**Hand-over note: process development laboratory, benchtop filtration**

The customer concentrates and washes proteins and needs a benchtop tangential flow filtration system. It has a main pump, pressure control on the filter's outlet line, two small auxiliary pumps and storage for the leads. We expect to sell 600 a year.

**Liquid path**
- Liquid may touch only the lab's disposables: tubing, filters and pressure transducers with RJ12 plugs. Tubing has a 1.6 mm wall and bores of 0.8 to 7.9 mm; the auxiliary lines go up to 3.2 mm.
- Main flow: 2 L/min in the largest tube. Auxiliary flow: 80 mL/min each.
- Pressure: up to 1.5 bar in the small tubes.
- Filters are 10 to 23 mm across and weigh up to 1 kg full.

**Use**
- Runs last up to 12 hours at full flow.
- Tubing goes in within seconds, without tools. The part that takes the main tube must swap without tools, and a spare comes with the system.
- The tube-loading control takes a 100 N hand push, and the unit stays on its feet.
- After a stop or power cut, no pump restarts until someone starts it.

**Place**
- The units stand on 800 x 600 mm of bench, loose leads aside, and fit under a shelf at 650 mm.
- On open benches the outlet line is held up to 680 mm high, where tubing may tug with 5 N.
- The whole set weighs at most 13 kg.
- Supply is 230 V, with the main unit rated at 200 W. IEC 61010-1 applies.
- Surfaces see saline splashes and alcohol wipes.

**Cost:** works cost of €2,400 a set, with tooling recovered in three years.

**Maker:** a laboratory equipment firm with its own assembly. Its suppliers do castings, printed parts, machining, sheet metal, extrusions, mouldings, stampings, gears, springs, electronics and finishing.

The designer's answer:

**1. Only disposables get wet**

A gear pump would wet its gears, and a diaphragm pump needs a disposable chamber for each run. A peristaltic pump needs only the tube, so all three pumps are peristaltic and the pressure valve pinches the tube from outside.

Three rollers of 17 mm run on an orbit of 17 mm radius, under a track of 28.2 mm radius. That leaves 28.2 - 17 - 8.5 = 2.7 mm for two walls of 1.6 mm, a squeeze to 84%. The track spans 130 degrees and the rollers stand 120 degrees apart, so one roller always shuts the tube. I estimate 3.8 mL a turn for the largest tube, so 600 rpm gives 2.28 L/min.

**2. Turning a squeezed tube for twelve hours**

I allow 1.27 N m running and 2.8 N m to start a tube that has stood squeezed. Both are estimates to be tested.

- *Direct drive:* a 57 mm brushless motor, 92 mm long, gives 0.32 N m. Four times the torque needs roughly four times the length, about 365 mm, which is longer than the whole drive.
- *Chosen:* one spur stage of 18 to 90 teeth. At 95% it gives 0.32 x 5 x 0.95 = 1.5 N m continuously and 0.65 x 5 x 0.95 = 3.1 N m at peak. The motor turns at 3,000 rpm.

At peak the teeth carry 3.1 / 0.036 = 86 N. The wheel is C45 steel. The pinion meets five times as many tooth contacts, so it is case-hardened.

The tube pushes the rotor with an estimated 150 N. The front bearing takes 61% of it, 92 N, which is light for a 6800, rated at about 1.7 kN.

**3. Opening wide, closing to a tenth**

The track must lift clear of an 11.1 mm tube and return to the same gap. A clamping screw of 1 mm pitch would need 23 turns for 23 mm of lift. Instead, a lever turns a crank of 11.7 mm radius through 200 degrees by two equal gears. The crank stops 10 degrees past dead centre at both ends, so the tube's push holds the head shut. Closing takes at most 150 N x 11.7 mm = 1.76 N m, or 31 N at the lever's tip.

The crank moves a steel slide, 38 x 4 mm, in a milled channel with 0.08 mm of play. An eccentric between slide and track sets the gap by 0.8 mm either way at assembly, so moulding tolerances need not add up to a tenth. Load lifts the track by an estimated 0.45 mm, so it is made that much low.

Two sprung retainers stop the tube from creeping through. Their springs give 9 to 18 N over 11 mm.

**4. A head that twists off**

Three lugs hold the head after a 30 degree twist. One lug is wider, so the head fits one way only. A sprung lever drops a 4.5 mm nose into the mounting plate. In either direction, the peak torque loads that nose with 3.1 / 0.044 = 70 N, or 4.4 MPa in shear. The drive's slot takes the head's tang with 0.4 mm of play.

**5. Pressure as a force**

A plain solenoid can only open or shut. A screw alone would turn small movements into large pressure steps. A small stepper therefore pushes a blade through a spring of about 22 N/mm: 7 N at first touch, 73 N at full compression and 66 N on a shut tube. The blade's 15.5 mm land spans the largest bore when flat (pi x 7.9 / 2 = 12.4 mm).

**6. Low under the shelf, high on the open bench**

A fixed rod that held the line at 680 mm would not pass under the shelf. Each of the two rods is therefore an aluminium tube, 12 x 1.5 mm, with an 8 mm stainless rod inside. The valve's tube seat reaches 758 mm. A 5 N tug there bends the tube at its block with 5 x 708 = 3,540 N mm, or 31 MPa.

The rods stand beside the drive, in blocks that reach under it. An 8 mm plate ties blocks, gearbox and rear legs together, so the sheet chassis need not resist these loads alone and the plastic shell stays out of their path.

**7. Separate small pumps**

One cabinet for all three pumps would be at least 370 mm wide and need a very large mould. Two separate auxiliary units share one smaller mould. Each has a stepper driving a bought three-roller head directly. A 3.2 mm bore sweeps about 0.7 mL a turn; if the rollers take half of that, 300 rpm still gives 105 mL/min.

**8. What 600 a year pays for**

- *Moulded:* housings and head parts. The head's housing is PP-GF30, which stands splashes and wiping; its bearing seats are machined afterwards. The track is PPS-GF40, since its stiffness holds the gap. Shells and boxes are ABS.
- *Milled:* gear case and motor plate. Die-cast ones would still need their bores machined, and 1,800 sets in three years spread a die thinly.
- *Laser cut:* chassis, slide, rotor discs and crank, with no stamping tools.
- *Shared:* one gear moulding serves lever and camshaft.
- *Bought:* motors, auxiliary heads, power supply, fan, bearings, seals, displays and connectors.

**9. Leads and stopping**

Two branched cables plug into the rear with screw locks: one serves the valve and the auxiliary pumps, the other the pressure transducers. Their splitters lie in the lower of two stacked boxes, and slack there follows the rising valve. Inside, the panel lead hangs in a loop, so it can be plugged with the shell held clear.

A hardware latch cuts the pumps after a stop, a jam, overheating or a power cut, and only the start key sets it. The loading lever bares turning rollers, so raising the track clears the latch too, and the start key can't set it until the track is nearly down. A magnet on the bed slide shuts a Hall switch behind the front plate, 13 mm away. I estimate 6.5 mT there with the track down; the switch opens at 3 mT, after about 9 mm of the 23 mm lift, and shuts again at 4 mT, with the track still about 7 mm up. Both are to be tested, and so is whether a finger reaches the turning rollers through such a gap. A head taken off or a broken lead counts as a raised track. The valve drive stays fed for 6 s after a stop; its 11 mm at 5 mm/s takes 2.2 s.

**Making and assembly**

1. Press the bearings into the rollers round their pins; press the discs onto shaft and pins.
2. Fill the head body from behind: front bearing, dowels, retainers, mid plate, crank with camshaft. Screw the lower gear on in front, then add rotor and track with slide. Close back and front with four long screws and two short ones. Set the gap, then glue the magnet to the slide.
3. Fit supply, board, fan, inlet and the shell's two posts to the chassis, with the inlet's earth under a nut of its own. Then screw base, chassis and plate to the blocks and legs.
4. Build the gearbox, stand it on the plate, glue the lever's switch to the chassis, wire up, and test earth and insulation.
5. Plug the panel, lower the shell, and fit handle, label, front plate and mounting plate. Twist the head on.
6. Fit rods, filter clamp, valve and tube guide.
7. Build the auxiliary pumps, stack the boxes, connect, and calibrate the flow.

For service, the gearbox's two foot screws and the supply's screws are reached through holes in the base.

**Check against the brief**

- Only disposables wetted: met.
- Tubing 0.8 to 7.9 mm bore: met by size; the retainers take 4 to 11.1 mm outside.
- 2 L/min: 2.28 estimated, to be tested. Auxiliary 80 mL/min: about 105, to be tested.
- 1.5 bar: to be tested.
- Filters 10 to 23 mm: met; the jaws' vees close to 8.6 mm and the mouth opens to 29. Grip at 1 kg: to be tested.
- 12 hours at full flow: torque has 18% in hand; heat to be tested.
- Loading and head change without tools: met, by lever and twist lock. Spare head: met, one is in the set. Loading time: to be tested.
- 100 N on the lever: its stop sees 407 N, about 44 MPa against roughly 70 for PP-GF30, and the head's lock up to 5.7 / 0.044 = 130 N, about 8 MPa in shear against roughly 60 for PA6-GF30. Both should hold, to be tested. Staying on its feet is **missed**: above roughly 60 N on the level lever the rear lifts, and the other hand must steady the drive. Pushed upward, 100 N lifts 10 kg, more than drive and stand weigh, so no spread of the feet would do: before release the drive must get a clamp that holds it to the bench. Where it grips the drive, how it reaches the bench's edge past the spare head, and what it adds toward the 13 kg have to be worked out.
- No restart: provided by the latch, to be tested.
- Bench: about 723 x 521 mm, met. Shelf: 554 mm with the valve down, met. Line at 680 mm: 758, met.
- 5 N tug: rod strength met, with 31 MPa in the tube and as much in the inner rod at its collar, against yields of about 240 and 200 MPa; standing firm to be tested.
- Mass: about 11 to 12 kg without the parts still missing from the model, so 13 kg isn't shown; add these up and weigh the first set.
- 230 V, 200 W: pump, valve, fan and logic take about 154 W, or 175 W from the mains at a usual supply efficiency of 88%, met.
- IEC 61010-1: **missed** as long as the auxiliary covers have no interlock and the valve no power reserve; the rest is to be tested. Splashes and wipes: to be tested.
- €2,400: not costed; parts, assembly and tooling spread over 1,800 sets have to be added up before release. Milled, laser-cut, shared and bought parts serve it.

Still open: the valve motor gives about 76 N running against a 73 N spring, a thin margin that leaves out the wiper's friction. Its thrust has to be measured, and a stronger motor fitted if it falls short. The valve's screw locks itself, so pressure stays in the loop during a power cut until power returns. A tube pulled off then sprays, so a label on top of the drive says to open the loading lever first, which lets the liquid back to its vessel. A label alone won't do: the valve must get a power reserve that opens it when the mains fails. There is no separate emergency stop, only the red key; the risk assessment has to settle whether one is needed. One switch alone watches the loading lever; whether IEC 61010-1 accepts that is to be tested, and if not, a second switch must join it. As the auxiliary covers bare turning rollers too, before release each must clear its pump's latch when opened, and keep the start key from setting it until shut. Where a magnet fits in the bought cover, and whether its field gets past the steel chassis, has to be worked out on a sample. The model still lacks the bench clamp, the valve's power reserve and these two interlocks.

design.py (build123d, millimetres) builds the pieces and their assembly, and ends with product, the parts list, where each made piece names the folder of its shop programs. Its other words: bodies: what moves as one, the first standing still; joins: how the copies of a body hold; joints: a tree, each at 0 in the pose drawn; stops: copies that meet at the end of a range; loops: pins that close a linkage; couples: gears, screws, belts and cables; springs: their two ends; cables: drawn only; order: each copy with the way it comes from, and how far; show: about six seconds of the product at work; beside: lies by the product; carries: the load of its use; yearly: how many are made in a year; spec: the ratings, loads, sizes and flows of such a product; drives: what moves each axis; tools: tool points with their payload. Part 1 of 5:

FILE: design.py
"""Benchtop tangential flow filtration system: pump drive on its stand, two pump heads, back-pressure valve, two auxiliary pumps, two cable boxes."""

import math

from build123d import *


ADD, CUT = Mode.ADD, Mode.SUBTRACT
ORIGIN = [(0, 0)]
DRAFT, RIB_DRAFT, SHUT_OFF = 1, 0.5, 3.2  # walls; ribs; edges along which the mould's halves shut on each other
PRESS, KEYED_PRESS, PLASTIC_PRESS = 0.02, 0.04, 0.06  # interference of press fits in reamed metal, in broached eyes, and in bored plastic
LEAD_IN, BLIND_LEAD_IN = 0.5, 1  # chamfers at the mouth of a seat, and where the user joins things unseen
SHEET = 2
BEND_R = 2
CLEAR = {2.5: 2.9, 3: 3.4, 4: 4.5, 5: 5.5, 6: 6.6}  # clearance holes
PILOT = {2.2: 1.8, 2.9: 2.3, 3.5: 2.8}  # holes for thread-forming screws

# Pump head. Its own frame: origin on the rotor axis in the back face, y up, z to the front.
HEAD_W, HEAD_DOWN, HEAD_UP, HEAD_D = 88, 72, 49, 78
HEAD_WALL = 2.5
Z_BACK, Z_FLOOR, Z_MID, Z_BODY, Z_WALL, Z_FRONT, Z_NOSE = 3, 9, 13, 20, 51, 53.5, 71.5
BACK_UP, BACK_R, BACK_NOTCH = 42, 12, 31
BODY_W, MID_TOP, Z_SKIRT = 82, -21, 26  # the mid plate's skirts reach forward over the body's sides
INSIDE_R = 1.2  # where the walls of a moulding meet
GUARD_R, Z_GUARD = 26.5, 47.2  # wall and rim that keep the tube on the rollers
FRONT_ROWS = [  # body and front cover share one skin: z, half width, down, radius at the foot, barrel, lean of its flanks, heights of waist and knee
    (Z_BODY, BODY_W / 2, HEAD_DOWN, 6, GUARD_R + 0.3, 25, 0, -11),
    (Z_FRONT, BODY_W / 2 - 0.3, HEAD_DOWN - 0.3, 5.7, GUARD_R, 25, 0, -11),
    (59.5, 37.8, 70.8, 10, 26, 18, -5, -17),
    (65.5, 32.3, 68.6, 15, 25.2, 9.5, -10, -23),
    (69.5, 27.5, 66.2, 17.5, 23.8, 5, -13, -27),
    (Z_NOSE, 24, 64.2, 18, 22.2, 3, -14, -29),
]
FRONT_BLEND = 18
FRONT_SCREW_AT, FRONT_SCREW_SEAT, FRONT_SCREW_BOSS = [(-29, -13.5), (29, -13.5)], 59.5, 6.4  # sunk in the cover's shoulders
TUBE_WAY, TUBE_WAY_X, TUBE_WAY_SLOPE = (-10.5, 42), 33.6, 14  # the tube leaves over a sill in each shoulder: its height and its front end, at this distance from the axis
TIE_AT, TIE_BOSS, FRONT_BOSS = [(x, y) for y in (-26, -60) for x in (-23, 23)], 7.4, 8.4
HEAD_DOWEL_AT, HEAD_DOWEL, Z_DOWEL = [(-23, -43), (23, -43)], (4, 20), 8  # two dowels through back, mid plate and body line up the bearings
DOWEL_TIGHT, DOWEL_FREE, DOWEL_CORE = 3.97, 4.03, 3.4
COVER_SCREW_AT = [(-35, 8), (35, 8)]
SCREW_SEAT, CUP_TOP = 3.2, 5.2
ROLLERS, ROLLER_D, ROLLER_L, ROLLER_ORBIT, ROLLER_BORE = 3, 17, 28.5, 17, 9
ROLLER_AT = [(ROLLER_ORBIT * math.cos(a), ROLLER_ORBIT * math.sin(a)) for a in (math.radians(90 + 360 / ROLLERS * k) for k in range(ROLLERS))]
ROLLER_BEARING, ROTOR_BEARING, OUTPUT_BEARING = (5, 11, 5), (10, 19, 5), (15, 28, 7)  # 685, 6800, 6902: bore, outside, width
ROLLER_PIN_WAIST, ROLLER_FLOAT = 6.5, 0.2  # the waist is this much shorter than the room between the roller's pressed bearings, so that it never pinches them
TUBE_GAP = 2.7  # under the tube's push: 85% of two tube walls of 1.6
BED_GIVE = 0.45  # that push lifts the bed by 0.25 of play and 0.2 of bending, so the track of the empty head stands this much lower
TRACK_R, TRACK_ANGLE, TRACK_DRAFT = ROLLER_ORBIT + ROLLER_D / 2 + TUBE_GAP, 65, 0.6
TRACK_APEX = TRACK_R / math.cos(math.radians(TRACK_ANGLE)) - BED_GIVE  # where the tangents at its two ends meet
BELL_R, BELL_Y = 21, -1  # the track runs out in two bell mouths, down to this height; the largest tube, 11.1 across, bends round them on 26.5
PLATE, SLIDE_T = 3, 4  # discs and crank; bed slide
DISC_D, Z_DISCS = 45, (14.5, 47)
Z_ROLLER = (Z_DISCS[0] + PLATE + Z_DISCS[1] - ROLLER_L) / 2
SEAT_D, SEAT_AF, ROTOR_WAIST, ROTOR_FLOAT = 12, 10.4, 14.5, 0.3
SHAFT_RECESS = (7, 1.5)  # clears the head of the lever's screw
TANG, TANG_L, TANG_END, TANG_PLAY = 4, 8.5, -12, 0.4  # the drive's slot takes this tang, and the pilots' play with it
BED_LIFT, OVER_CENTRE = 23, 10
LEVER_SWING, LEVER_STOP_R, LEVER_RIB_HALF = 180 + 2 * OVER_CENTRE, (12.5, 15.5), 40
CRANK_R, CRANK_PIN, CRANK_SEAT, Z_CRANK = 11.7, 5, 9.5, 13.5
CAM_MODULE, CAM_TEETH = 2, 20
CAM_Y, CAM_D, CAM_AF, CAM_HOLE = -CAM_MODULE * CAM_TEETH, 10, 8, 9
CAM_PHASE, CAM_BEARING = 180 / CAM_TEETH, CAM_D + 0.1
PIN_X, PIN_Y = CRANK_R * math.sin(math.radians(OVER_CENTRE)), CAM_Y - CRANK_R * math.cos(math.radians(OVER_CENTRE))
Z_GEAR, GEAR_HUB, GEAR_FACE, GEAR_FLOOR, GEAR_WEB, GEAR_RIM = 58.5, 8, 7, 2, 3.5, 29
SLIDE_W, SLIDE_TOP, SLIDE_FOOT, Z_SLIDE = 38, 45, -68, Z_FLOOR + 0.1
Z_BED = Z_SLIDE + SLIDE_T
CHANNEL_W, CHANNEL_Y, CHANNEL_RELIEF = SLIDE_W + 0.08, (-62, 20), (39.5, 44)  # the slide's ground edges run between milled walls; the channel is wider below and above them
JIB_GAP, JIB_T, JIB_H, JIB_Y = SLIDE_W + 0.03, 2.2, 3, (21.5, 43)  # two milled ribs of the bed straddle the slide: they centre and square the track, and let it rise for setting
BED_SCREW_AT = [(-13.5, 36), (13.5, 36)]
ECCENTRIC, ECCENTRIC_Y, ECCENTRIC_D, ECCENTRIC_T = 0.8, 38.45, 15.5, 4.8  # between slide and bed; it locks itself
ECCENTRIC_PIN, ECCENTRIC_EYE, ECCENTRIC_PIN_L, ECCENTRIC_AF = 6, 6.1, 7.5, 5
BED_ROWS = [(Z_BED, 48, HEAD_UP), (27, 45.8, 46.4), (41, 41.2, 40.8), (53.2, 35.5, 34)]  # the hood: z, half width, top; two flat cheeks cut it to the head's width
Z_BED_POCKET, BED_SCREW_HOLE = 49.5, 24
BED_FLAP, BED_FLAP_X = -20, 42
LEVER_HUB, LEVER_DISH, LEVER_L, LEVER_JOURNAL, Z_LEVER = 38, 23, 57, 14, Z_NOSE + 0.2
RETAINER_X, RETAINER_T, RETAINER_WALL, RETAINER_W, RETAINER_TRAVEL = 27.5, 10, 2, 30.4, 11
RETAINER_SLOPE, RETAINER_VEE = 38, 120  # the vee lies along the tube, and presses it on the bell mouth where that has this slope
RETAINER_SINK, RETAINER_CLEAR = 3.2, 0.6  # its apex and shoulders lie so far under the bell mouth: it leaves a round of 3, and takes tubes of 4 to 11.1
RETAINER_FOOT, RETAINER_SEAT, RETAINER_TOP, RETAINER_PAD = -56, -30, -16, (-45, -25)
RETAINER_PAD_W = 17
RETAINER_NECK = (17, 5.4)  # wide, thick: it carries the vee up behind the body's shoulder
Z_RETAINER = (Z_BODY + Z_WALL) / 2
RETAINER_SPRING = dict(wire=0.8, outer=7, active_coils=18, free_length=48, fitted_length=37.3)  # 9 to 18 N
SPRING_PIN, SPRING_PIN_HEAD = (5, 24), (8, 2)  # it keeps the spring straight
LOCK_AT, LOCK_ANGLE, LOCK_ROOF = (HEAD_W / 2 - BACK_R, BACK_UP - BACK_R), 45, 11
LOCK_PIVOT, LOCK_AXLE, LOCK_ARM, LOCK_NOSE, LOCK_SWING = -18, (3, 12), (5, 2.5), 4.5, 10  # the lock lever rocks on an axle inboard of its nose
LOCK_SPRING = dict(wire=0.4, outer=4.8, active_coils=4, free_length=9, fitted_length=6.5)
BAYONET_D, LUG_R, LUGS, TWIST = 32, 21, [(90, 20), (210, 14), (330, 14)], 30  # each lug's angle and half width; the wide one lets the head on one way only
HEAD_PILOT = 24  # the boss of the rear bearing centres the head in the mounting plate
LUG_PLAY, OVERTWIST = 0.15, 1  # the twist ends past the lock's hole, so that the nose always drops in

# Drive. x from its front plate to the rear, z from the bench.
AXIS_Z = 114
FOOT_H, BASE_Z, SHELL_Z, SHELL_TOP, SHELL_WALL = 3, 50, 56, 259, 3
SHELL_ROWS = [  # z, front, half width of the front, end of the corner bevel, half width, rear
    (SHELL_Z, 3, 64, 45, 81, 270),
    (176, 5.2, 60, 46, 77, 267.8),
    (197, 21, 66, 47, 76, 264),
    (SHELL_TOP, 28, 65.5, 50, 72, 248),
]
FLANK_ROWS = [(SHELL_Z, 58, 85, 256), (190, 66, 81, 248), (204, 82, 72, 238)]  # raised side panels: z, from x, half width, to x
SHOULDER = [(58, SHELL_TOP + 2, 0), (62.5, SHELL_TOP - 4, 2.5), (68, SHELL_TOP - 4.5, 6), (80, SHELL_TOP - 16, 0), (80, SHELL_TOP + 2, 0)]  # the step along both top edges: y, z, radius
SHELL_GATE_X, SHELL_GATE_RELIEF = 150, (15, 8, 0.7)  # the base's rim is sunk under the stub of the shell's gate
SCOOP_X, SCOOP_W, SCOOP_Z, SCOOP_R = (96, 190), 96, 237, 2
HANDLE_X, HANDLE_W, HANDLE_H = (142, 196), 106, 6
POST_AT, POST_D, POST_HOLE, PEDESTAL = [(167, -42), (167, 42)], 12, 15, 20  # the handle is screwed to pedestals as high as the scoop's rim
POST_SEAL, POST_RECESS = (5, 1.5), (8.2, 1.15)  # an O-ring under each hole in the shell; the post's thread is blind
PANEL_Z = 224
PANEL_LEAN = math.degrees(math.atan2(SHELL_ROWS[3][1] - SHELL_ROWS[2][1], SHELL_ROWS[3][0] - SHELL_ROWS[2][0]))
PANEL_X = SHELL_ROWS[2][1] + (PANEL_Z - SHELL_ROWS[2][0]) * math.tan(math.radians(PANEL_LEAN))
FRONT_PLATE = [(54, SHELL_Z + 0.2 - AXIS_Z, 1.5), (48, 54, 9)]  # right half, about the rotor axis
FRONT_PLATE_T, MOUNT_T, MOUNT_H = 7, 5, 80
MOUNT_SCREW_AT = [(x, y) for y in (-24, 24) for x in (-24, 24)]  # inside the circle on which the lock's nose slides
LEVER_MAGNET, LEVER_SENSOR, LEVER_WATCH_AT = (6, 5), (10, 8, 3), (-6.2, 38)  # the magnet on the bed slide shuts a Hall switch on the chassis; their place about the rotor axis
LABEL, LABEL_X = (36, 100, 0.3), 66  # on the shell's top, before the scoop
MOUNT_PILOT_L, MOUNT_BORE, MOUNT_WAY = 12, 19, 24.8  # the mounting plate's pilot reaches through front plate and chassis into the gear case
REAR_NOTCH = (57, 166)  # half width at its top, top
CHASSIS_Z, CHASSIS_W, CHASSIS_REAR, UPRIGHT_W, UPRIGHT_TOP, REAR_TOP = 55, 128, 264.5, 92, 166, 172
DECK_Z = CHASSIS_Z + SHEET
FRAME_T, FRAME_X, FRAME_RAIL = 8, (16, 53, 245), (51, 63)  # front, rear of the cross bar, end; the rails' edges
FRAME_TOP, SPACER_D = DECK_Z + FRAME_T, 8
VENT_AT, VENT = [(x, y) for x in range(60, 131, 10) for y in (-41, 41)], (4, 18)
SUPPLY, SUPPLY_X = (103, 62, 40), 116
SUPPLY_SCREW_AT = [(SUPPLY_X + x, y) for x in (-38, 38) for y in (-20, 20)]
MAIN_BOARD, MAIN_BOARD_X, STANDOFF_H, BOARD_T, BOARD_R = (76, 100), 213, 8, 1.6, 2
MAIN_BOARD_HOLES = [(x, y) for x in (-33, 33) for y in (-45, 45)]
MAIN_PLUGS = dict(supply=(-31, 29), phases=(-31, -3), encoder=(-17, -44), panel=(-2, 44), fan=(14, 44), aux=(31, 19), pressure=(31, -20), usb=(8, -44), lever=(-18, 44))  # where the leads end
EARTH_AT, EARTH_WASHER, EARTH_LUG, EARTH_NUT = (146, -42), 0.5, 0.8, 3.2  # the inlet's earth lies on a toothed washer under a nut of its own; the supply's goes under a second nut
EARTH_LUG_Z = (DECK_Z + EARTH_WASHER, DECK_Z + 2 * EARTH_WASHER + EARTH_LUG + EARTH_NUT)
FAN, FAN_T, FAN_PITCH, FAN_AT = 60, 15, 50, (27, 134)  # places on the rear panel: y, z
INLET, INLET_AT = (27.5, 47.5), (-36, 138)  # IEC 60320 C14 with switch and fuse
USB_D, USB_AT = 16, (-36, 101)
DSUB = {25: (53, 47.04, 42.5, 38.4), 15: (39.2, 33.32, 28.8, 24.7)}  # D-sub, IEC 60807-3: flange, screw pitch, cut-out for rear mounting, shell of the socket
DSUB_AT, DSUB_H, DSUB_SHELL_H, DSUB_ENGAGE = {25: (26, 84), 15: (-32, 80)}, 11.4, 7.9, 6
DSUB_THREAD, DSUB_PITCH, DSUB_LOCK_H, DSUB_EAR = 2.85, 0.635, 4.2, 14  # screw locks 4-40 UNC
LEG_AT, LEG_D, LEG_HOLE, FRONT_FOOT_X = [(236, -57), (236, 57)], 30, 18, 9  # the front feet stand at the blocks' front edges

# Gearbox. Its own frame: origin on the output axis in the case's front face, y up, z to the rear.
MODULE, PINION_TEETH, WHEEL_TEETH = 0.8, 18, 90
MOTOR_Y = MODULE * (PINION_TEETH + WHEEL_TEETH) / 2
CASE_X = FRONT_PLATE_T + SHEET
CASE_W, CASE_DOWN, CASE_UP, CASE_T, CASE_FLOOR, CASE_R = 90, 44, 58, 32, 16, 8
WHEEL_ROOM, PINION_ROOM = 78, 20
CASE_SCREW_AT = [(x, y) for y in (-36, 46) for x in (-37, 37)]
CASE_DOWEL_AT = [(-37, 33), (37, 33)]
SEAL, Z_SEAL = (15, 24, 5), 3.5
FLOATING_SEAT, END_FLOAT = OUTPUT_BEARING[1] + 0.02, 1  # the rear bearing slides in the motor plate, against a wave washer
MOTOR_PLATE_T, MOTOR_PLATE_DOWN, MOTOR_PLATE_UP = 10, AXIS_Z - FRAME_TOP, 73
FOOT_SCREW_AT, FOOT_HOLE = [(CASE_X + CASE_T + MOTOR_PLATE_T / 2, y) for y in (-25, 25)], 19  # the motor plate stands on the frame
MOTOR_D, MOTOR_L, MOTOR_PILOT, MOTOR_PITCH, MOTOR_SHAFT, MOTOR_SHAFT_L, MOTOR_FLANGE = 57, 92, 38.1, 47.14, 8, 25, 5  # NEMA 23 face
MOTOR_SCREW_AT = [(x * MOTOR_PITCH / 2, y * MOTOR_PITCH / 2) for y in (-1, 1) for x in (-1, 1)]
OUTPUT_FROM, OUTPUT_TO, OUTPUT_COLLAR, SLOT_DEPTH = -10, 39, 19, 9
Z_WHEEL, WHEEL_FACE, WHEEL_L, WHEEL_HUB = 18, 10, 13, 24
KEY, KEY_L, KEY_SEAT, KEYWAY, KEYWAY_TO = 5, 10, 3, 5.03, 9.8  # DIN 6885
Z_PINION, PINION_FACE, PINION_L, PINION_HUB, PINION_PIN_Z = 17, 12, 21, 12, 17

# Control panels: bezel, board, display window and its centre, screws, keys with the start key last, round arrow pad
BEZEL_T, BOARD_GAP, KEY_D, KEY_SKIRT, PAD_D, PAD_REACH, PANEL_BOSS = 2.5, 5, 7.5, 1.7, 30, 10.5, 4.8
MAIN_PANEL = dict(bezel=(116, 50), board=(106, 41), window=(50, 34), display_x=-19, screws=[(-49.5, -16), (-49.5, 16), (12.5, -16), (12.5, 16), (49, 0)],
                  keys=[(45, -12)], stop_key=(45, 12), pads=[(25, 0)], link=(-19, -10))
AUX_PANEL = dict(bezel=(84, 46), board=(75, 37), window=(36, 28), display_x=0, screws=[(x, y) for x in (-23.5, 23.5) for y in (-14.5, 14.5)],
                 keys=[(-31.5, 9), (-31.5, -9), (31.5, -11), (31.5, 11)], stop_key=(31.5, 0), pads=[], link=(-8, -10))
PAD_KEYS = [(0, 0), (PAD_REACH, 0), (0, PAD_REACH), (-PAD_REACH, 0), (0, -PAD_REACH)]

# Stand
ROD_X, ROD_Y, ROD_D, ROD_BORE, ROD_WALL, ROD_SOCKET = 23, 87, 12, 12.15, 1.5, 35
BLOCK, BLOCK_OUT, BLOCK_SCREWS, BLOCK_SET_Z = (50, 66, BASE_Z - FOOT_H), 20, [(0, -41), (0, -30), (17, -30), (-17, -30)], 32
COLLAR_Z, COLLAR_D, COLLAR_H, COLLAR_SOCKET, COLLAR_SCREW_Z, COLLAR_SET_Z = 424, 24, 22, 9.5, 14, 5
ROD_L = COLLAR_Z + COLLAR_SOCKET - (BASE_Z - ROD_SOCKET)
MAST_D, MAST_L, MAST_TOPS, MAST_RISE = 8, 340, (467, 461), 270  # the inner rods
MAST_SCREW, MAST_THREAD, MAST_RUN_OUT = 6, 9, 1.6  # valve and guide screw down on the rod's shoulder
KNOB_D, KNOB_ANGLES, KNOB_STUDS = 30, (-55, 100), (13, 45)
GUIDE_D, GUIDE_H, GUIDE_EYE, GUIDE_EYE_Z, GUIDE_MOUTH = 17, 30, 12, 21, 8  # a fork; the largest tube, 11.1 across, is squeezed in from above
JAW_Z, JAW_H, JAW_FROM, JAW_HEEL, JAW_TO, JAW_T, JAW_GAP, JAW_SCREW, JAW_FILTER = 284, 52, -83, -11, 15.5, 13, 1.5, -53, -70
JAW_VEE, JAW_KNUCKLE, JAW_BEAD, JAW_NECK, JAW_SWING = (6, 5), 13, 7, 3, 28  # the mouth opens to 29, for filters of 9 to 26 across
JAW_PIVOT = JAW_HEEL - JAW_KNUCKLE / 2 - 2
JAW_PINCH_AT, JAW_PINCH_HEAD, JAW_PINCH_SEAT = [(10.3, -16), (10.3, 16)], 7.5, 8.5  # these screws draw the jaw's slit shut on the rod

# Valve. Its own frame: origin under its middle, z up; the tube notch opens to -y.
VALVE_W, VALVE_R, VALVE_H, VALVE_WALL, VALVE_CAP = 36, 6, 108, 2.5, 2
NOTCH_Z, VALVE_SEAM, VALVE_DECK = (15, 27), 31, 68
NOTCH_D, NOTCH_AXIS = NOTCH_Z[1] - NOTCH_Z[0], sum(NOTCH_Z) / 2  # its round back is the tube's seat, right under the anvil
NOTCH_RELIEF = (18, 9, 5.5)  # room for the blade and the flattened tube: width, back, radius
VALVE_BORE, VALVE_BORE_Z, WIPER_T, VALVE_STROKE = 18, 28.5, 3, 11  # a wiper seals the anvil
ANVIL_D, ANVIL_Z, ANVIL_L, ANVIL_GIVE = 10, 26, 23, 3
BLADE_L, BLADE_W, BLADE_H = 16.5, 4, 2  # the blade's land, 3 x 15.5, spans the 12.4 of the largest tube's flattened bore wherever the tube lies
KEEPER_D, KEEPER_L, KEEPER_AT = 3, 18, [(-11, -6.5), (11, -6.5)]  # two pins keep the tube in its seat; the largest is squeezed in over them
VALVE_SET_Z, VALVE_SET_L = 6, 12  # a set screw locks the valve on its rod, facing as wanted
NUT_Z, NUT_L, NUT_SOCKET, VALVE_PIN, VALVE_PIN_Z = 43, 23, 17.5, 3, 46
VALVE_SPRING = dict(wire=1.4, outer=9.6, active_coils=2.75, free_length=11.8, fitted_length=11.5)  # 7 to 73 N, and 66 on a tube that is shut to 2.7
VALVE_MOTOR, VALVE_MOTOR_L, VALVE_MOTOR_PITCH, VALVE_MOTOR_PILOT = 28, 28, 23, 22  # NEMA 11 face
LEAD_D, LEAD, LEAD_L = 4, 0.7, 18.5  # M4
VALVE_MOTOR_AT = [(x * VALVE_MOTOR_PITCH / 2, y * VALVE_MOTOR_PITCH / 2) for y in (-1, 1) for x in (-1, 1)]
SENSOR, SENSOR_GAP, SENSOR_BAY_Y, SENSOR_WAY = (10, 8, 4), 0.4, 10.5, 4  # it lies against a shoulder, so far over the steel cross pin at its stop, and switches at 0.9 or more
SENSOR_Z = VALVE_PIN_Z + VALVE_PIN / 2 + SENSOR_GAP
VALVE_SCREW_Y, VALVE_SCREW_Z, VALVE_SOCKET_Z = -8, 39, 100.3
VALVE_SOCKET_D, REMOTE_SOCKET_D, PLUG_L = 8.1, 6.1, 16  # valve, remote line and 24 V each have a socket that takes no other plug
JACK_D, BARREL = 8, (5.5, 9.5)  # DC jack 5.5 x 2.1

# Auxiliary pump. x from its front face to the rear, z from the bench.
AUX_AT = [(20, 176), (20, 298)]
AUX_FOOT, AUX_WALL, AUX_AXIS_Z, AUX_PANEL_Z = 8, 2.5, 52, 126
AUX_Z = AUX_FOOT + SHEET
AUX_ROWS = [(AUX_Z, 0, 50), (95, 1.5, 48.5), (101, 7, 48.3), (156, 13, 47.3)]  # z, front, half width
AUX_REAR = 165
AUX_LEAN = math.degrees(math.atan2(AUX_ROWS[3][1] - AUX_ROWS[2][1], AUX_ROWS[3][0] - AUX_ROWS[2][0]))
AUX_PANEL_X = AUX_ROWS[2][1] + (AUX_PANEL_Z - AUX_ROWS[2][0]) * math.tan(math.radians(AUX_LEAN))
AUX_UPRIGHT_X, AUX_UPRIGHT_W, AUX_UPRIGHT_TOP, AUX_REAR_W, AUX_REAR_H = 1, 44, 74, 80, 62
AUX_REAR_SCREWS, AUX_REAR_NOTCH = [(y, h) for y in (-32, 32) for h in (16, 52)], (23, 44)  # y and height on the rear wall
AUX_JACK_AT, AUX_SOCKET_AT = (-11, 26), (11, 26)
AUX_FEET = [(x, y) for x in (9, 148) for y in (-38, 38)]
AUX_VENT, AUX_VENT_Z = (56, 3), range(112, 141, 7)  # warm air leaves high in the rear wall
AUX_DRIVER, AUX_DRIVER_X, AUX_DRIVER_HOLES = (66, 80), 103, [(x, y) for x in (-28, 28) for y in (-35, 35)]  # the board on the floor
AUX_PLUGS = dict(supply=(27, -14), remote=(28, 14), motor=(-28, -12), panel=(0, 34))
AUX_MOTOR, AUX_MOTOR_L, AUX_MOTOR_PITCH, AUX_MOTOR_PILOT, AUX_SHAFT, AUX_SHAFT_L = 42, 60, 31, 22, 5, 24  # NEMA 17 face
AUX_FLAT, AUX_TAPPED, MINI_SEAT = 2, 4.5, 6  # the shaft's flat from its axis, the depth of the motor's threads, the seat of the head's screws
AUX_MOTOR_AT = [(x * AUX_MOTOR_PITCH / 2, y * AUX_MOTOR_PITCH / 2) for y in (-1, 1) for x in (-1, 1)]

# Its bought head. Its own frame: origin on the rotor axis, on the bracket, y up, z to the front.
MINI_W, MINI_DOWN, MINI_SPLIT, MINI_BACK, MINI_WALL, MINI_D, MINI_FACE = 56, 36, -1, 8, 36, 40, 44
MINI_CROWN, MINI_ROWS = 52, [(MINI_BACK + 0.5, 36), (26, 35.5), (MINI_FACE, 31)]  # the flip cover's top: its radius across; z and height
MINI_HINGE, MINI_PIN, MINI_KNUCKLE, MINI_LUG = (31, 5.5), 3, 20, 5
MINI_CAP, MINI_CAP_Y, MINI_ARCH = (21, 34), -15, (11.5, 20)  # the oval cap; the arch in the cover's front, half width and top
MINI_ROLLER_D, MINI_ORBIT, MINI_AXLE, MINI_HUB, MINI_DISC, Z_MINI_ROLLER = 9.6, 9.6, 4, 8.8, (26, 2), (10.7, 33.3)
MINI_ROLLER_AT = [(MINI_ORBIT * x / ROLLER_ORBIT, MINI_ORBIT * y / ROLLER_ORBIT) for x, y in ROLLER_AT]
MINI_TRACK_R, MINI_TRACK_ANGLE, MINI_BELL_R, MINI_BELL_Y = MINI_ORBIT + MINI_ROLLER_D / 2 + TUBE_GAP, 63, 7, 3.5
Z_MINI_TUBE, MINI_WAY, MINI_WAY_FLOOR = 22, 11, -4.5  # the tube, up to 6.4 across, leaves through each side between a notch of the cover and a holder's vee
MINI_HOLDER, MINI_HOLDER_X, MINI_VEE = (17, 10, 11), (22.5, 27), 2.8  # wide at its top and foot, high; its faces; deep

# Cable boxes and the spare head
BOX, BOX_R, BOX_WALL, BOX_FOOT, LID_T, BOX_DRAFT = (86, 184, 134), 12, 2, 1.5, 2.5, 0.6
BOX_SLOT_W, BOX_SLOT_Z, LID_TAB = (21, 11.5), 20, 16  # the mould's halves shut along the slots' edges, so these lean 2.4 degrees
BOX_AT, BOX_PITCH = (-19, -283), BOX_FOOT + BOX[2] + LID_T
SPARE_AT, SPARE_TURN = (-15, -99), -12
WALL_PLUG, WALL_PLUG_AT, WALL_PLUG_TURN = (36, 24, 40), (218, -298), -60
SPLITTER, ADAPTER, ADAPTER_X = (26, 44, 16), (76, 44, 32), 370


def both(half):
    """The whole outline from its right half, which runs upward."""
    return [*half, *((-x, y, *r) for x, y, *r in reversed(half))]


def rect(x0, x1, y0, y1, r=0):
    return [(x1, y0, r), (x1, y1, r), (x0, y1, r), (x0, y0, r)]


def centred(w, h, r=0, at=(0, 0)):
    return rect(at[0] - w / 2, at[0] + w / 2, at[1] - h / 2, at[1] + h / 2, r)


def polar(r, angle):
    return r * math.cos(math.radians(angle)), r * math.sin(math.radians(angle))


def slope(height, angle):
    return abs(height) * math.tan(math.radians(angle))


def notch_of(half, top, foot, r):
    """A notch in a moulding's wall, which widens toward the rim."""
    return both([(half + slope(top - foot, SHUT_OFF), foot, 0), (half, top, r)])


def between(rows, z):
    """The row at height z."""
    a, b = next((a, b) for a, b in zip(rows, rows[1:]) if z <= b[0] or b is rows[-1])
    return tuple(u + (v - u) * (z - a[0]) / (b[0] - a[0]) for u, v in zip(a, b))


def corners(points):
    """For each corner of an anticlockwise outline: its place, the ways in and out, and its radius."""
    spots = [Vector(p[0], p[1]) for p in points]
    return [(b, (b - a).normalized(), (c - b).normalized(), p[2] if len(p) > 2 else 0) for a, b, c, p in zip(spots[-1:] + spots, spots, spots[1:] + spots[:1], points)]


def inset(points, by):
    """The outline moved inward."""
    moved = []
    for spot, u, v, r in corners(points):
        spot += Vector(-u.Y - v.Y, u.X + v.X) * (by / (1 + u.dot(v)))
        moved.append((spot.X, spot.Y, r and max(r - math.copysign(1, u.cross(v).Z) * by, 0.3)))
    return moved


def outline(points, z=0, plane=Plane.XY):
    """A face through the corners (x, y, radius)."""
    ends, edges = [], []
    for spot, u, v, r in corners(points):
        half = math.acos(max(-1, min(1, u.dot(v)))) / 2
        ends.append((spot - u * (r * math.tan(half)), spot + (v - u).normalized() * (r / math.cos(half) - r) if r else None, spot + v * (r * math.tan(half))))
    for (a, middle, b), following in zip(ends, ends[1:] + ends[:1]):
        if middle is not None:
            edges.append(Edge.make_three_point_arc(a, middle, b))
        if (following[0] - b).length > 1e-6:
            edges.append(Edge.make_line(b, following[0]))
    return plane.offset(z) * Face(Wire(edges))


def slab(points, z0, z1, draft=0, mode=ADD, plane=Plane.XY):
    """Feature: the outline extruded from z0 to z1, narrowing by the draft."""
    if draft:
        loft([outline(points, z0, plane), outline(inset(points, slope(z1 - z0, draft)), z1, plane)], ruled=True, mode=mode)
    else:
        extrude(outline(points, z0, plane), amount=z1 - z0, dir=plane.z_dir, mode=mode)


def rounds(d, z0, z1, at=ORIGIN, draft=0, mode=ADD, plane=Plane.XY):
    """Feature: round bosses or holes, d across at z0, narrowing by the draft toward z1."""
    way = plane.z_dir * math.copysign(1, z1 - z0)
    seats = [Plane(plane.from_local_coords((x, y, z0)), x_dir=plane.x_dir, z_dir=way) for x, y in at]
    add([Solid.make_cone(d / 2, d / 2 - slope(z1 - z0, draft), abs(z1 - z0), s) if draft else Solid.make_cylinder(d / 2, abs(z1 - z0), s) for s in seats], mode=mode)


def bored(d, z0, z1, at=ORIGIN):
    """Feature: seats from z0 to z1, with a lead-in at z0."""
    rounds(d, z0, z1, at, mode=CUT)
    rounds(d + 2 * LEAD_IN, z0, z0 + math.copysign(LEAD_IN, z1 - z0), at, 45, CUT)


def drilled(d, z0, z1, at=ORIGIN, plane=Plane.XY):
    """Feature: blind holes from z0 to z1, with the drill's point beyond."""
    way = math.copysign(1, z1 - z0)
    rounds(d, z0, z1, at, mode=CUT, plane=plane)
    add([Solid.make_cone(d / 2, 0, slope(d / 2, 20), Plane(plane.from_local_coords((x, y, z1)), z_dir=plane.z_dir * way)) for x, y in at], mode=CUT)


def turned(profile, mode=ADD):
    """Feature: the profile (radius, z) revolved about z."""
    revolve(outline(profile, plane=Plane.XZ), Axis.Z, mode=mode)


def stepped(steps, edge=0.3):
    """The outside of a shaft as (radius, z) from its steps (diameter, from, to), with its outer corners chamfered."""
    profile = []
    for k, (d, z0, z1) in enumerate(steps):
        low, high = k == 0 or steps[k - 1][0] < d, k == len(steps) - 1 or steps[k + 1][0] < d
        profile += [(d / 2 - edge, z0), (d / 2, z0 + edge)] if low else [(d / 2, z0)]
        profile += [(d / 2, z1 - edge), (d / 2 - edge, z1)] if high else [(d / 2, z1)]
    return profile


def solid_of(profile):
    return [(0, profile[0][1]), *profile, (0, profile[-1][1])]


def flats(af, z0, z1):
    """Feature: two flats, af across, square to x."""
    for side in (-1, 1):
        slab(centred(10, 30, at=(side * (af / 2 + 5), 0)), z0, z1, mode=CUT)


def double_d(d, af):
    with BuildSketch() as s:
        Circle(d / 2)
        Rectangle(af, d, mode=Mode.INTERSECT)
    return s.sketch


def sector(r0, r1, a0, a1):
    arcs = [Edge.make_three_point_arc(*(polar(r, a) for a in (a0, (a0 + a1) / 2, a1))) for r in (r0, r1)]
    return Face(Wire([arcs[1], Edge.make_line(polar(r1, a1), polar(r0, a1)), arcs[0], Edge.make_line(polar(r0, a0), polar(r1, a0))]))


def arc_rib(r0, r1, a0, a1, z0, z1):
    """Feature: a rib round the z axis, from its root at z0 to z1, with draft."""
    lean = slope(z1 - z0, DRAFT)
    turn = math.degrees(lean / r0)
    loft([Pos(0, 0, z0) * sector(r0, r1, a0, a1), Pos(0, 0, z1) * sector(r0 + lean, r1 - lean, a0 + turn, a1 - turn)], ruled=True)


def teeth(module, count, backlash):
    """The outline of a 20 degree involute gear, with a tooth on +x."""
    pitch, pressure = module * count / 2, math.radians(20)
    base, tip, root = pitch * math.cos(pressure), pitch + module, pitch - 1.25 * module
    involute = lambda a: math.tan(a) - a
    half = lambda r: math.degrees((math.pi * module / 2 - backlash) / (2 * pitch) + involute(pressure) - involute(math.acos(min(base / r, 1))))
    start, edges = max(base, root), []
    radii = (start, (start + tip) / 2, tip)
    for middle in (360 / count * k for k in range(count)):
        for side in (-1, 1):
            edges.append(Edge.make_three_point_arc(*(polar(r, middle + side * half(r)) for r in radii)))
            if root < start:
                edges.append(Edge.make_line(polar(root, middle + side * half(root)), polar(start, middle + side * half(start))))
        edges.append(Edge.make_three_point_arc(*(polar(tip, middle + side * half(tip)) for side in (-1, 0, 1))))
        edges.append(Edge.make_three_point_arc(*(polar(root, middle + a) for a in (half(root), 180 / count, 360 / count - half(root)))))
    return Face(Wire(edges))


def top_edges(part, k=-1):
    return part.faces().sort_by(Axis.Z)[k].outer_wire().edges()


def room_of(points, z0, z1, draft=DRAFT, r=INSIDE_R):
    """The room of a pocket from its mouth at z0 to its floor at z1, rounded at the floor."""
    with BuildPart() as p:
        slab(points, z0, z1, draft)
        fillet(top_edges(p, -(z1 > z0)), r)
    return p.part


SIDE = Plane((0, 0, 0), x_dir=(0, 0, 1), z_dir=(-1, 0, 0))  # a sketch in z and y, extruded across x
FLANK = Plane((0, 0, 0), x_dir=(1, 0, 0), z_dir=(0, -1, 0))  # a sketch in x and z, extruded toward -y


def radial(angle, at=(0, 0)):
    """The plane of a sketch that stands on z = 0 and is extruded outward at this angle."""
    return Plane((*at, 0), x_dir=(*polar(1, angle + 90), 0), z_dir=(*polar(1, angle), 0))


# ---------------------------------------------------------------- pump head

BACK_OUTLINE = both([(HEAD_W / 2, -HEAD_DOWN, 7), (HEAD_W / 2, BACK_UP, BACK_R), (CHANNEL_RELIEF[1] / 2 + 0.1, BACK_UP, 3), (CHANNEL_RELIEF[1] / 2 + 0.1, BACK_NOTCH, 1)])
LOCK_FRAME = Plane((*LOCK_AT, 0), x_dir=(*polar(1, LOCK_ANGLE), 0), z_dir=(0, 0, 1))


def nose_hole(width):
    """A hole for the lock's nose, longer outward, since the nose swings on an arc."""
    return LOCK_FRAME * outline(rect(-width / 2, width / 2 + 0.8, -width / 2, width / 2, width / 2))


def axle_groove():
    """Feature: half of the lock lever's bearing, on the joint of rear cover and back."""
    d, length = LOCK_AXLE
    rounds(d + 0.3, -length / 2 - 0.2, length / 2 + 0.2, [(LOCK_PIVOT, Z_BACK)], mode=CUT, plane=radial(LOCK_ANGLE - 90, LOCK_AT))


def make_head_rear_cover():
    with BuildPart() as p:
        slab(BACK_OUTLINE, Z_BACK, 0, DRAFT)
        rounds(BAYONET_D + 0.8, 0, Z_BACK, mode=CUT)
        for a, half in LUGS:  # the lugs pass here before the twist
            extrude(sector(10, LUG_R + 0.5, a + TWIST - half - 1.5, a + TWIST + half + 1.5), Z_BACK, dir=(0, 0, 1), mode=CUT)
        chamfer(p.faces().sort_by(Axis.Z)[0].inner_wires()[0].edges(), BLIND_LEAD_IN)
        for a, half in LUGS:  # ramps, on which the lugs draw the head home
            slab([(0.5, Z_BACK - 0.7), (0.5, Z_BACK), (-2.5, Z_BACK)], BAYONET_D / 2 - 1, LUG_R + 0.5, mode=CUT, plane=radial(a + TWIST - half - 1.5))
        rounds(9.8, Z_BACK, CUP_TOP, TIE_AT + COVER_SCREW_AT, DRAFT)
        rounds(6.2, 0, SCREW_SEAT, TIE_AT + COVER_SCREW_AT, DRAFT, CUT)
        rounds(CLEAR[3], SCREW_SEAT, CUP_TOP, TIE_AT + COVER_SCREW_AT, mode=CUT)
        extrude(nose_hole(LOCK_NOSE + 0.3), Z_BACK, dir=(0, 0, 1), mode=CUT)
        axle_groove()
    return p.part


def lock_notch():
    """The way of the lock lever's arm through the wall; its roof stops the lifted lever."""
    width, thick = LOCK_ARM
    lifted = Plane(Location(LOCK_FRAME) * Pos(LOCK_PIVOT, 0, Z_BACK) * Rot(0, -LOCK_SWING, 0) * Pos(0, 0, thick))
    with BuildPart() as p:
        slab(rect(LOCK_PIVOT + 3, 90, -width / 2 - 0.75, width / 2 + 0.75), Z_BACK, LOCK_ROOF, SHUT_OFF, plane=LOCK_FRAME)
        split(bisect_by=lifted, keep=Keep.BOTTOM)
    return p.part


def make_head_back():
    _, outside, width = ROTOR_BEARING
    floor, roof = Z_FLOOR - HEAD_WALL, Z_MID - HEAD_WALL
    with BuildPart() as p:
        slab(BACK_OUTLINE, Z_BACK, Z_MID, RIB_DRAFT)
        add(room_of([(x, y, max(r, 1.5)) for x, y, r in inset(BACK_OUTLINE, HEAD_WALL)], Z_BACK, floor), mode=CUT)
        # Cored from behind where the front face is closed
        inner, outer, step = SLIDE_W / 2 + 3.2, HEAD_W / 2 - HEAD_WALL - 0.5, (CHANNEL_RELIEF[1] / 2 + 3, CHANNEL_Y[1] - 3)
        hollows = both([(inner, MID_TOP, 1), (outer, MID_TOP, 1), (outer, 21, 1), (step[0], 21, 1), (*step, 1), (inner, step[1], 1)])
        for side, hollow in ((1, hollows[:6]), (-1, hollows[6:])):
            add(room_of(hollow, floor - INSIDE_R, roof, r=0.8), mode=CUT)
            slab(centred(14, 15, 6, (side * LOCK_AT[0], LOCK_AT[1] + 0.5)), floor - INSIDE_R, LOCK_ROOF, DRAFT, CUT)
            for y in (-34.5, -51.5):
                slab(centred(3, 7, 1, (side * 23.2, y)), floor, roof, DRAFT, CUT)
        rounds(TIE_BOSS, floor, CUP_TOP, TIE_AT, DRAFT)
        rounds(6.4, roof, CUP_TOP, COVER_SCREW_AT, DRAFT)
        rounds(CLEAR[3], CUP_TOP, Z_MID, TIE_AT, mode=CUT)
        rounds(PILOT[2.9], CUP_TOP, Z_MID, COVER_SCREW_AT, mode=CUT)
        bored(DOWEL_FREE, Z_MID, floor, HEAD_DOWEL_AT)
        # Cradle of the lock lever, and the peg of its spring
        for side in (-1, 1):
            slab(centred(6.4, 3, at=(LOCK_PIVOT, side * (LOCK_AXLE[1] / 2 - 1.5))), roof, Z_BACK, DRAFT, plane=LOCK_FRAME)
        axle_groove()
        add(lock_notch(), mode=CUT)
        rounds(3.5, LOCK_ROOF, LOCK_ROOF - 1.5, [LOCK_AT], 5)
        # Channel of the bed slide, and the hollows beside it
        half, (low, high) = CHANNEL_W / 2, CHANNEL_Y
        slab(both([(half, Z_FLOOR), (half, Z_MID - LEAD_IN), (half + LEAD_IN, Z_MID)]), 1 - low, -1 - high, mode=CUT, plane=FLANK)
        for across, y0, y1 in ((CHANNEL_RELIEF[0], HEAD_WALL - HEAD_DOWN, low), (CHANNEL_RELIEF[1], high, BACK_UP + 1)):
            slab(rect(-across / 2, across / 2, y0, y1), Z_MID, Z_FLOOR, DRAFT, CUT)
        for x0, x1 in ((27, HEAD_W / 2 - HEAD_WALL), (HEAD_WALL - HEAD_W / 2, -27)):
            add(room_of(rect(x0, x1, -HEAD_DOWN + HEAD_WALL, MID_TOP - 3, 4), Z_MID, Z_FLOOR), mode=CUT)
        # Bearing boss
        rounds(HEAD_PILOT, floor, 0, draft=RIB_DRAFT)
        chamfer(top_edges(p, 0), BLIND_LEAD_IN)
        bored(outside - PLASTIC_PRESS, Z_FLOOR, Z_FLOOR - width)
        rounds(16.5, 0, Z_FLOOR - width, draft=RIB_DRAFT, mode=CUT)
        for (a, half), (b, next_half) in zip(LUGS, LUGS[1:] + LUGS[:1]):  # the lugs meet these ribs at both ends of the twist
            arc_rib(LUG_R - 3, LUG_R - 0.6, a + TWIST + half, a + (b - a) % 360 - next_half - OVERTWIST, floor, Z_BACK + 0.2)
    return p.part


def make_lock_lever():
    """Origin under its nose; x points to the thumb pad."""
    (width, thick), (axle, length), r = LOCK_ARM, LOCK_AXLE, LOCK_NOSE / 2
    with BuildPart() as p:
        slab(rect(LOCK_PIVOT, BACK_R + 2, -width / 2, width / 2), Z_BACK, Z_BACK + thick)
        rounds(axle, -length / 2, length / 2, [(Z_BACK, LOCK_PIVOT)], plane=Plane.ZX)
        loft([outline(rect(BACK_R + gap, BACK_R + end, -half, half, 0.6), z) for gap, end, half, z in ((0.6, 3.6, 6, Z_BACK), (1.8, 3.4, 5.8, Z_BACK + 7))], ruled=True)  # thumb pad
        rounds(8, Z_BACK, Z_BACK + thick, draft=RIB_DRAFT)
        turned([(0, -2.3), (r - 0.55, -2.3), (r - 0.05, -1.6), (r, Z_BACK), (0, Z_BACK)])  # nose, with its lead-in
        rounds(LOCK_SPRING["outer"] + 0.5, Z_BACK + thick, LOCK_ROOF - LOCK_SPRING["fitted_length"], draft=RIB_DRAFT, mode=CUT)
    return p.part


def mid_plate_mouth():
    """Where the slide and the crank pass the rim."""
    with BuildPart() as p:
        slab(rect(-SLIDE_W / 2 - 0.3, SLIDE_W / 2 + 0.3, MID_TOP - 6, 60), Z_MID, Z_BODY - 3, SHUT_OFF)
    return p.part


def make_mid_plate():
    rim, floor = rect(-HEAD_W / 2, HEAD_W / 2, -HEAD_DOWN, MID_TOP, 0), Z_BODY - 3
    rim = [(*q[:2], 7 if q[1] < MID_TOP else 1) for q in rim]
    skirt = (HEAD_W - HEAD_WALL) / 2 - slope(Z_BODY - Z_MID, RIB_DRAFT)
    with BuildPart() as p:
        slab(rim, Z_MID, Z_BODY, RIB_DRAFT)
        slab(inset(rim, HEAD_WALL), Z_MID, floor, DRAFT, CUT)
        add(mid_plate_mouth(), mode=CUT)
        for side in (-1, 1):  # the slide runs on these ribs
            slab(rect(side * (SLIDE_W / 2 - 0.5) - 1.3, side * (SLIDE_W / 2 - 0.5) + 1.3, SLIDE_FOOT - 2, MID_TOP - 1), floor, Z_BED + 0.15, DRAFT)
            slab(centred(HEAD_WALL, MID_TOP + HEAD_DOWN - 8, 1, (side * skirt, (MID_TOP - HEAD_DOWN + 7) / 2)), Z_BODY, Z_SKIRT, RIB_DRAFT)
        rounds(TIE_BOSS, floor, Z_MID, TIE_AT + HEAD_DOWEL_AT, DRAFT)
        rounds(CLEAR[3], Z_MID, Z_BODY, TIE_AT, mode=CUT)
        bored(DOWEL_FREE, Z_BODY, Z_MID, HEAD_DOWEL_AT)
        rounds(2 * ROLLER_ORBIT + ROLLER_D + 2, floor, Z_BODY, mode=CUT)
        bored(CAM_BEARING, Z_BODY, floor, [(0, CAM_Y)])
    return p.part


def head_outline(half, down, foot, barrel, lean, waist, knee):
    """A section of body and front cover: the barrel round the rotor runs out through a waist into the sides."""
    across, up = polar(1, lean)
    side = [(half, -down, foot), (half, knee, FRONT_BLEND), ((barrel - waist * up) / across, waist, FRONT_BLEND), (barrel * (1 - up) / across, barrel, barrel)]
    return both(side)


def body_notches():
    """The retainers' windows and the tube's ways out, in both side walls."""
    (low, high), (sill, end) = (RETAINER_PAD[0] - RETAINER_TRAVEL, RETAINER_PAD[1]), TUBE_WAY
    pad = Z_RETAINER + RETAINER_PAD_W / 2 - 3.7  # the edges lean, and stop the pad where its front corners begin
    edge = lambda z, y, outward, r=0: (z, y + outward * (pad - z) * slope(1, SHUT_OFF), r)
    window = [edge(Z_BODY - 1, low, -1), edge(43, low, -1, 3), (Z_WALL - 0.5, low + 6, 3), (Z_WALL - 0.5, high - 9, 3), edge(42, high, 1, 3), edge(Z_BODY - 1, high, 1)]
    way_out = [(Z_BODY - 1, -slope(end - Z_BODY + 1, SHUT_OFF)), (end, 0, 5), (end + 2, 4.5, 3), (Z_WALL - 1.5, 7), (Z_WALL - 1.5, 14), (Z_BODY - 1, 14)]
    with BuildPart() as p:
        slab(window, -RETAINER_X - RETAINER_T, -90, plane=SIDE)
        slab(way_out, 4, -90, plane=Plane((TUBE_WAY_X, sill, 0), x_dir=(0, 0, 1), z_dir=(*polar(1, 180 - TUBE_WAY_SLOPE), 0)))
        mirror(about=Plane.YZ)
    return p.part


DOWEL_END = Z_DOWEL + HEAD_DOWEL[1]


def body_room():
    """The room of rotor and retainers, open at the top between the shoulders."""
    inside, roof = BODY_W / 2 - HEAD_WALL, TUBE_WAY[0] - HEAD_WALL
    room = both([(inside, HEAD_WALL - HEAD_DOWN, 3.5), (inside, roof - slope(inside - TUBE_WAY_X, TUBE_WAY_SLOPE), 2), (TUBE_WAY_X, roof, 0.8), (TUBE_WAY_X, 60, 2)])
    return room_of(room, Z_BODY, Z_WALL, RIB_DRAFT)

def make_head_body():
    _, outside, width = ROTOR_BEARING
    with BuildPart() as p:
        loft([outline(head_outline(*row), z) for z, *row in FRONT_ROWS[:2]], ruled=True)
        add(body_room(), mode=CUT)
        add(body_notches(), mode=CUT)
        arc_rib(GUARD_R - 2.3, GUARD_R - 0.1, 0, 180, Z_WALL, Z_GUARD)
        for side in (-1, 1):  # inner walls of the retainers' pockets
            slab(centred(2.3, 60, at=(side * (RETAINER_X - 1.35), -40.5)), Z_WALL, Z_BODY, RIB_DRAFT)
        rounds(TIE_BOSS, Z_WALL, Z_BODY, TIE_AT, RIB_DRAFT)
        rounds(TIE_BOSS + 0.8, Z_WALL, Z_BODY, HEAD_DOWEL_AT, RIB_DRAFT)
        roots = p.edges().filter_by_position(Axis.Z, Z_WALL - 0.01, Z_WALL + 0.01).filter_by(GeomType.CIRCLE)
        fillet([e for e in roots if e.length > 10 and e.radius < GUARD_R - 1], 1)  # the bosses, and the rim's inside
        rounds(CLEAR[3] + 0.4, Z_FRONT, Z_BODY, TIE_AT, RIB_DRAFT, CUT)
        bored(DOWEL_TIGHT, Z_BODY, DOWEL_END, HEAD_DOWEL_AT)
        rounds(DOWEL_CORE + 0.4, Z_FRONT, DOWEL_END, HEAD_DOWEL_AT, RIB_DRAFT, CUT)
        rounds(FRONT_BOSS + 2.6, Z_FRONT, Z_FRONT + 1.5, TIE_AT[:2], DRAFT)  # sockets that locate the front cover by its bosses
        rounds(FRONT_BOSS - 0.1, Z_FRONT + 1.5, Z_FRONT, TIE_AT[:2], 6, CUT)
        rounds(FRONT_SCREW_BOSS, Z_FRONT, FRONT_SCREW_SEAT - 2, FRONT_SCREW_AT, DRAFT)
        rounds(PILOT[2.9] + 0.1, FRONT_SCREW_SEAT - 2, Z_WALL, FRONT_SCREW_AT, RIB_DRAFT, CUT)
        rounds(outside + 5, Z_FRONT, Z_WALL + width + 2, draft=DRAFT)
        bored(outside - PLASTIC_PRESS, Z_WALL, Z_WALL + width + ROTOR_FLOAT)
        rounds(16.4, Z_WALL + width, Z_GEAR, mode=CUT)
        rounds(CAM_D + 5, Z_FRONT, Z_GEAR - 0.2, [(0, CAM_Y)], DRAFT)
        bored(CAM_BEARING, Z_WALL, Z_GEAR, [(0, CAM_Y)])
    return p.part


def front_skin(wall=0):
    """The solid front cover, or what lies so far inside it."""
    rows, sections = FRONT_ROWS[1:], []
    for k, (z, *row) in enumerate(rows):
        a, b = rows[max(k - 1, 0)], rows[min(k + 1, len(rows) - 1)]
        rates = [(v - u) / (b[0] - a[0]) for u, v in zip(a[1:], b[1:])]
        back = wall * k / (len(rows) - 1)
        half, down, foot, barrel, *flank = (v - back * rate for v, rate in zip(row, rates))
        thick = [wall * math.hypot(1, rate) for rate in rates]
        sections.append(outline(head_outline(half - thick[0], down - thick[1], foot - wall, barrel - thick[3], *flank), z - back))
    with BuildPart() as p:
        loft(sections)
    return p.part


def make_head_front():
    with BuildPart() as bosses:
        rounds(FRONT_BOSS, Z_NOSE, Z_FRONT, TIE_AT[1::2], DRAFT)
        rounds(FRONT_SCREW_BOSS + 3.6, Z_NOSE, FRONT_SCREW_SEAT - 2, FRONT_SCREW_AT[1:], DRAFT)
        mirror(about=Plane.YZ)
    with BuildPart() as recesses:
        rounds(FRONT_SCREW_BOSS, Z_NOSE, FRONT_SCREW_SEAT, FRONT_SCREW_AT[1:], DRAFT)
        rounds(CLEAR[3], FRONT_SCREW_SEAT - 2, FRONT_SCREW_SEAT, FRONT_SCREW_AT[1:])
        mirror(about=Plane.YZ)
    with BuildPart() as room:
        add(front_skin(HEAD_WALL))
        add(bosses.part, mode=CUT)
    with BuildPart() as p:
        add(front_skin())
        add(room.part, mode=CUT)
        add(recesses.part, mode=CUT)
        for spots, floor in ((TIE_AT[:2], 3.5), (TIE_AT[2:], 5)):  # heat-set inserts M3
            rounds(4.06, Z_FRONT, Z_NOSE - floor, spots, RIB_DRAFT, CUT)
        rounds(LEVER_JOURNAL + 5.5, Z_NOSE - HEAD_WALL, Z_GEAR + GEAR_HUB + 0.5, draft=DRAFT)
        rounds(LEVER_JOURNAL + 0.4, Z_NOSE, Z_GEAR + GEAR_HUB, draft=RIB_DRAFT, mode=CUT)
        arc_rib(*LEVER_STOP_R, LEVER_SWING + LEVER_RIB_HALF - 90, 270 - LEVER_RIB_HALF, Z_NOSE, HEAD_D - 2.8)  # stops the lever, shut and open
    return p.part


def arch(z, half, top, foot):
    """A section of the bed: a half circle on two straight sides."""
    spring = top - half
    return Face(Wire([Edge.make_line((half, foot, z), (half, spring, z)), Edge.make_three_point_arc((half, spring, z), (0, top, z), (-half, spring, z)),
                      Edge.make_line((-half, spring, z), (-half, foot, z)), Edge.make_line((-half, foot, z), (half, foot, z))]))


BELL_CORNER = slope(TRACK_APEX - BELL_Y, 90 - TRACK_ANGLE)
BELL_AT = (BELL_CORNER + slope(BELL_R, TRACK_ANGLE / 2), BELL_Y + BELL_R)
TRACK = [(60, -60, 0), (60, BELL_Y, 0), (BELL_CORNER, BELL_Y, BELL_R), (0, TRACK_APEX, TRACK_R), (-BELL_CORNER, BELL_Y, BELL_R), (-60, BELL_Y, 0), (-60, -60, 0)]


def between_flaps(mode):
    """Feature: the room between the bed's flaps, which narrows to the front with the hood."""
    knee, (front, half, _) = BED_ROWS[-2][0], BED_ROWS[-1]
    slab(both([(BED_FLAP_X, Z_BED), (BED_FLAP_X - slope(knee - Z_BED, SHUT_OFF), knee), (half - 0.5, front)]), -70, 70, mode=mode, plane=FLANK)


def under_bed():
    """The track, its bell mouths and the room between the flaps. The track is true to size at the tube; its draft closes to the front, and the tube's push tilts it level."""
    with BuildPart() as p:
        slab(inset(TRACK, -slope(Z_RETAINER - Z_BED, TRACK_DRAFT)), Z_BED, BED_ROWS[-1][0], TRACK_DRAFT)
        between_flaps(Mode.INTERSECT)
    return p.part


def under_flaps():
    """The flaps stand over the mid plate's skirts, and slope up to the ends of the bell mouths."""
    front, ramp = BED_ROWS[-1][0], Z_SKIRT + 5
    edge = [(front, BELL_Y + 0.6 + slope(front - ramp, SHUT_OFF)), (ramp, BELL_Y + 0.6), (Z_SKIRT + 0.5, BED_FLAP / 2, 8), (Z_SKIRT, BED_FLAP + slope(Z_SKIRT - Z_BED, SHUT_OFF)), (Z_BED, BED_FLAP)]
    with BuildPart() as p:
        slab([(Z_BED, -60), (front, -60), *edge], -50, 50, plane=SIDE)
        between_flaps(CUT)
    return p.part


def make_bed():
    front, wall = BED_ROWS[-1][0], 2.7
    cheeks = centred(HEAD_W, 3 * HEAD_UP)
    with BuildPart() as pocket:
        loft([arch(z, half - wall - 0.1 * k, top - wall - 0.1 * k, -10) for k, (z, half, top) in enumerate((*BED_ROWS[:-1], between(BED_ROWS, Z_BED_POCKET)))])
        slab(inset(cheeks, wall), Z_BED, front, DRAFT, Mode.INTERSECT)
        slab(inset(TRACK, -wall), Z_BED - 1, front, -DRAFT, CUT)
        for x, thick in ((-JIB_GAP / 2 - 1, 3.2), (0, 2), (JIB_GAP / 2 + 1, 3.2)):  # ribs behind the track
            slab(centred(thick, 70, at=(x, 30)), front, Z_BED - 1, RIB_DRAFT, CUT)
        rounds(7.2, front, Z_BED - 1, BED_SCREW_AT, RIB_DRAFT, CUT)
        for x, y in BED_SCREW_AT:  # a web ties each boss to its rib
            slab(centred(6, 3.2, at=(x + math.copysign(3.5, x), y)), front, Z_BED - 1, RIB_DRAFT, CUT)
    with BuildPart() as p:
        loft([arch(*row, BED_FLAP - 1) for row in BED_ROWS])
        slab(cheeks, Z_BED, front, DRAFT, Mode.INTERSECT)
        add(under_bed(), mode=CUT)
        add(under_flaps(), mode=CUT)
        slab(inset(TRACK, -BLIND_LEAD_IN), front, front - BLIND_LEAD_IN - LEAD_IN, 45, CUT)  # the tube slips in past this chamfer
        add(pocket.part, mode=CUT)
        rounds(PILOT[3.5] + 0.3, Z_BED, Z_BED + BED_SCREW_HOLE, BED_SCREW_AT, RIB_DRAFT, CUT)
        with BuildSketch(Plane.XY.offset(Z_BED)), Locations((0, ECCENTRIC_Y)):  # seat of the eccentric
            SlotCenterToCenter(2 * ECCENTRIC, ECCENTRIC_D + 0.1)
        extrude(amount=ECCENTRIC_T + 0.2, mode=CUT)
        for side in (-1, 1):
            jib = ((0, 0), (0, JIB_H - LEAD_IN), (LEAD_IN, JIB_H), (JIB_T - 0.1, JIB_H), (JIB_T, 0))
            slab([(side * (JIB_GAP / 2 + x), Z_BED - z) for x, z in jib], -JIB_Y[0], -JIB_Y[1], plane=FLANK)
    return p.part


def make_bed_slide(width=SLIDE_W):
    shaft, pin = SEAT_D + 1.2, CRANK_PIN + 0.2
    with BuildPart() as p:
        with BuildSketch():
            add(outline(rect(-width / 2, width / 2, SLIDE_FOOT, SLIDE_TOP, 2)))
            with Locations((0, -BED_LIFT / 2)):
                SlotCenterToCenter(BED_LIFT, shaft, 90, mode=CUT)
            with Locations(((PIN_X - CRANK_R) / 2, PIN_Y)):  # the crank pin stays clear of both ends
                SlotCenterToCenter(CRANK_R + PIN_X + 1, pin, mode=CUT)
            with Locations(*BED_SCREW_AT):
                SlotCenterToCenter(2 * ECCENTRIC, SLIDE_T, 90, mode=CUT)
            with Locations((ECCENTRIC, ECCENTRIC_Y)):
                Circle(ECCENTRIC_EYE / 2, mode=CUT)
        extrude(amount=SLIDE_T)
    return p.part


def make_gap_eccentric():
    """Origin on its pin, at the slide's face. A spanner turns it from behind while the bed's screws are slack."""
    with BuildPart() as p:
        rounds(ECCENTRIC_PIN, 0, -ECCENTRIC_PIN_L)
        flats(ECCENTRIC_AF, -ECCENTRIC_PIN_L, -SLIDE_T)
        rounds(ECCENTRIC_D, 0, ECCENTRIC_T, [(-ECCENTRIC, 0)])
    return p.part


def crank_eye():
    return Rot(0, 0, CAM_PHASE - OVER_CENTRE) * double_d(CRANK_SEAT - KEYED_PRESS, CAM_AF - KEYED_PRESS)


def make_crank():
    """Its pin lies toward -y."""
    eye = crank_eye()
    with BuildPart() as p:
        with BuildSketch():
            Circle(CAM_D / 2 + 3.5)
            with Locations((0, -CRANK_R / 2)):
                SlotCenterToCenter(CRANK_R, 10.4, 90)
            add(eye, mode=CUT)
            with Locations((0, -CRANK_R)):
                Circle((CRANK_PIN - PRESS) / 2, mode=CUT)
        extrude(amount=PLATE)
    return p.part


CAMSHAFT_END = Z_GEAR + GEAR_HUB - GEAR_FLOOR
CAMSHAFT = [*stepped([(CRANK_SEAT, Z_CRANK, Z_CRANK + PLATE)])[:2], (CRANK_SEAT / 2, Z_CRANK + PLATE), (CAM_D / 2, Z_CRANK + PLATE), *stepped([(CAM_D, Z_CRANK, CAMSHAFT_END)])[2:]]
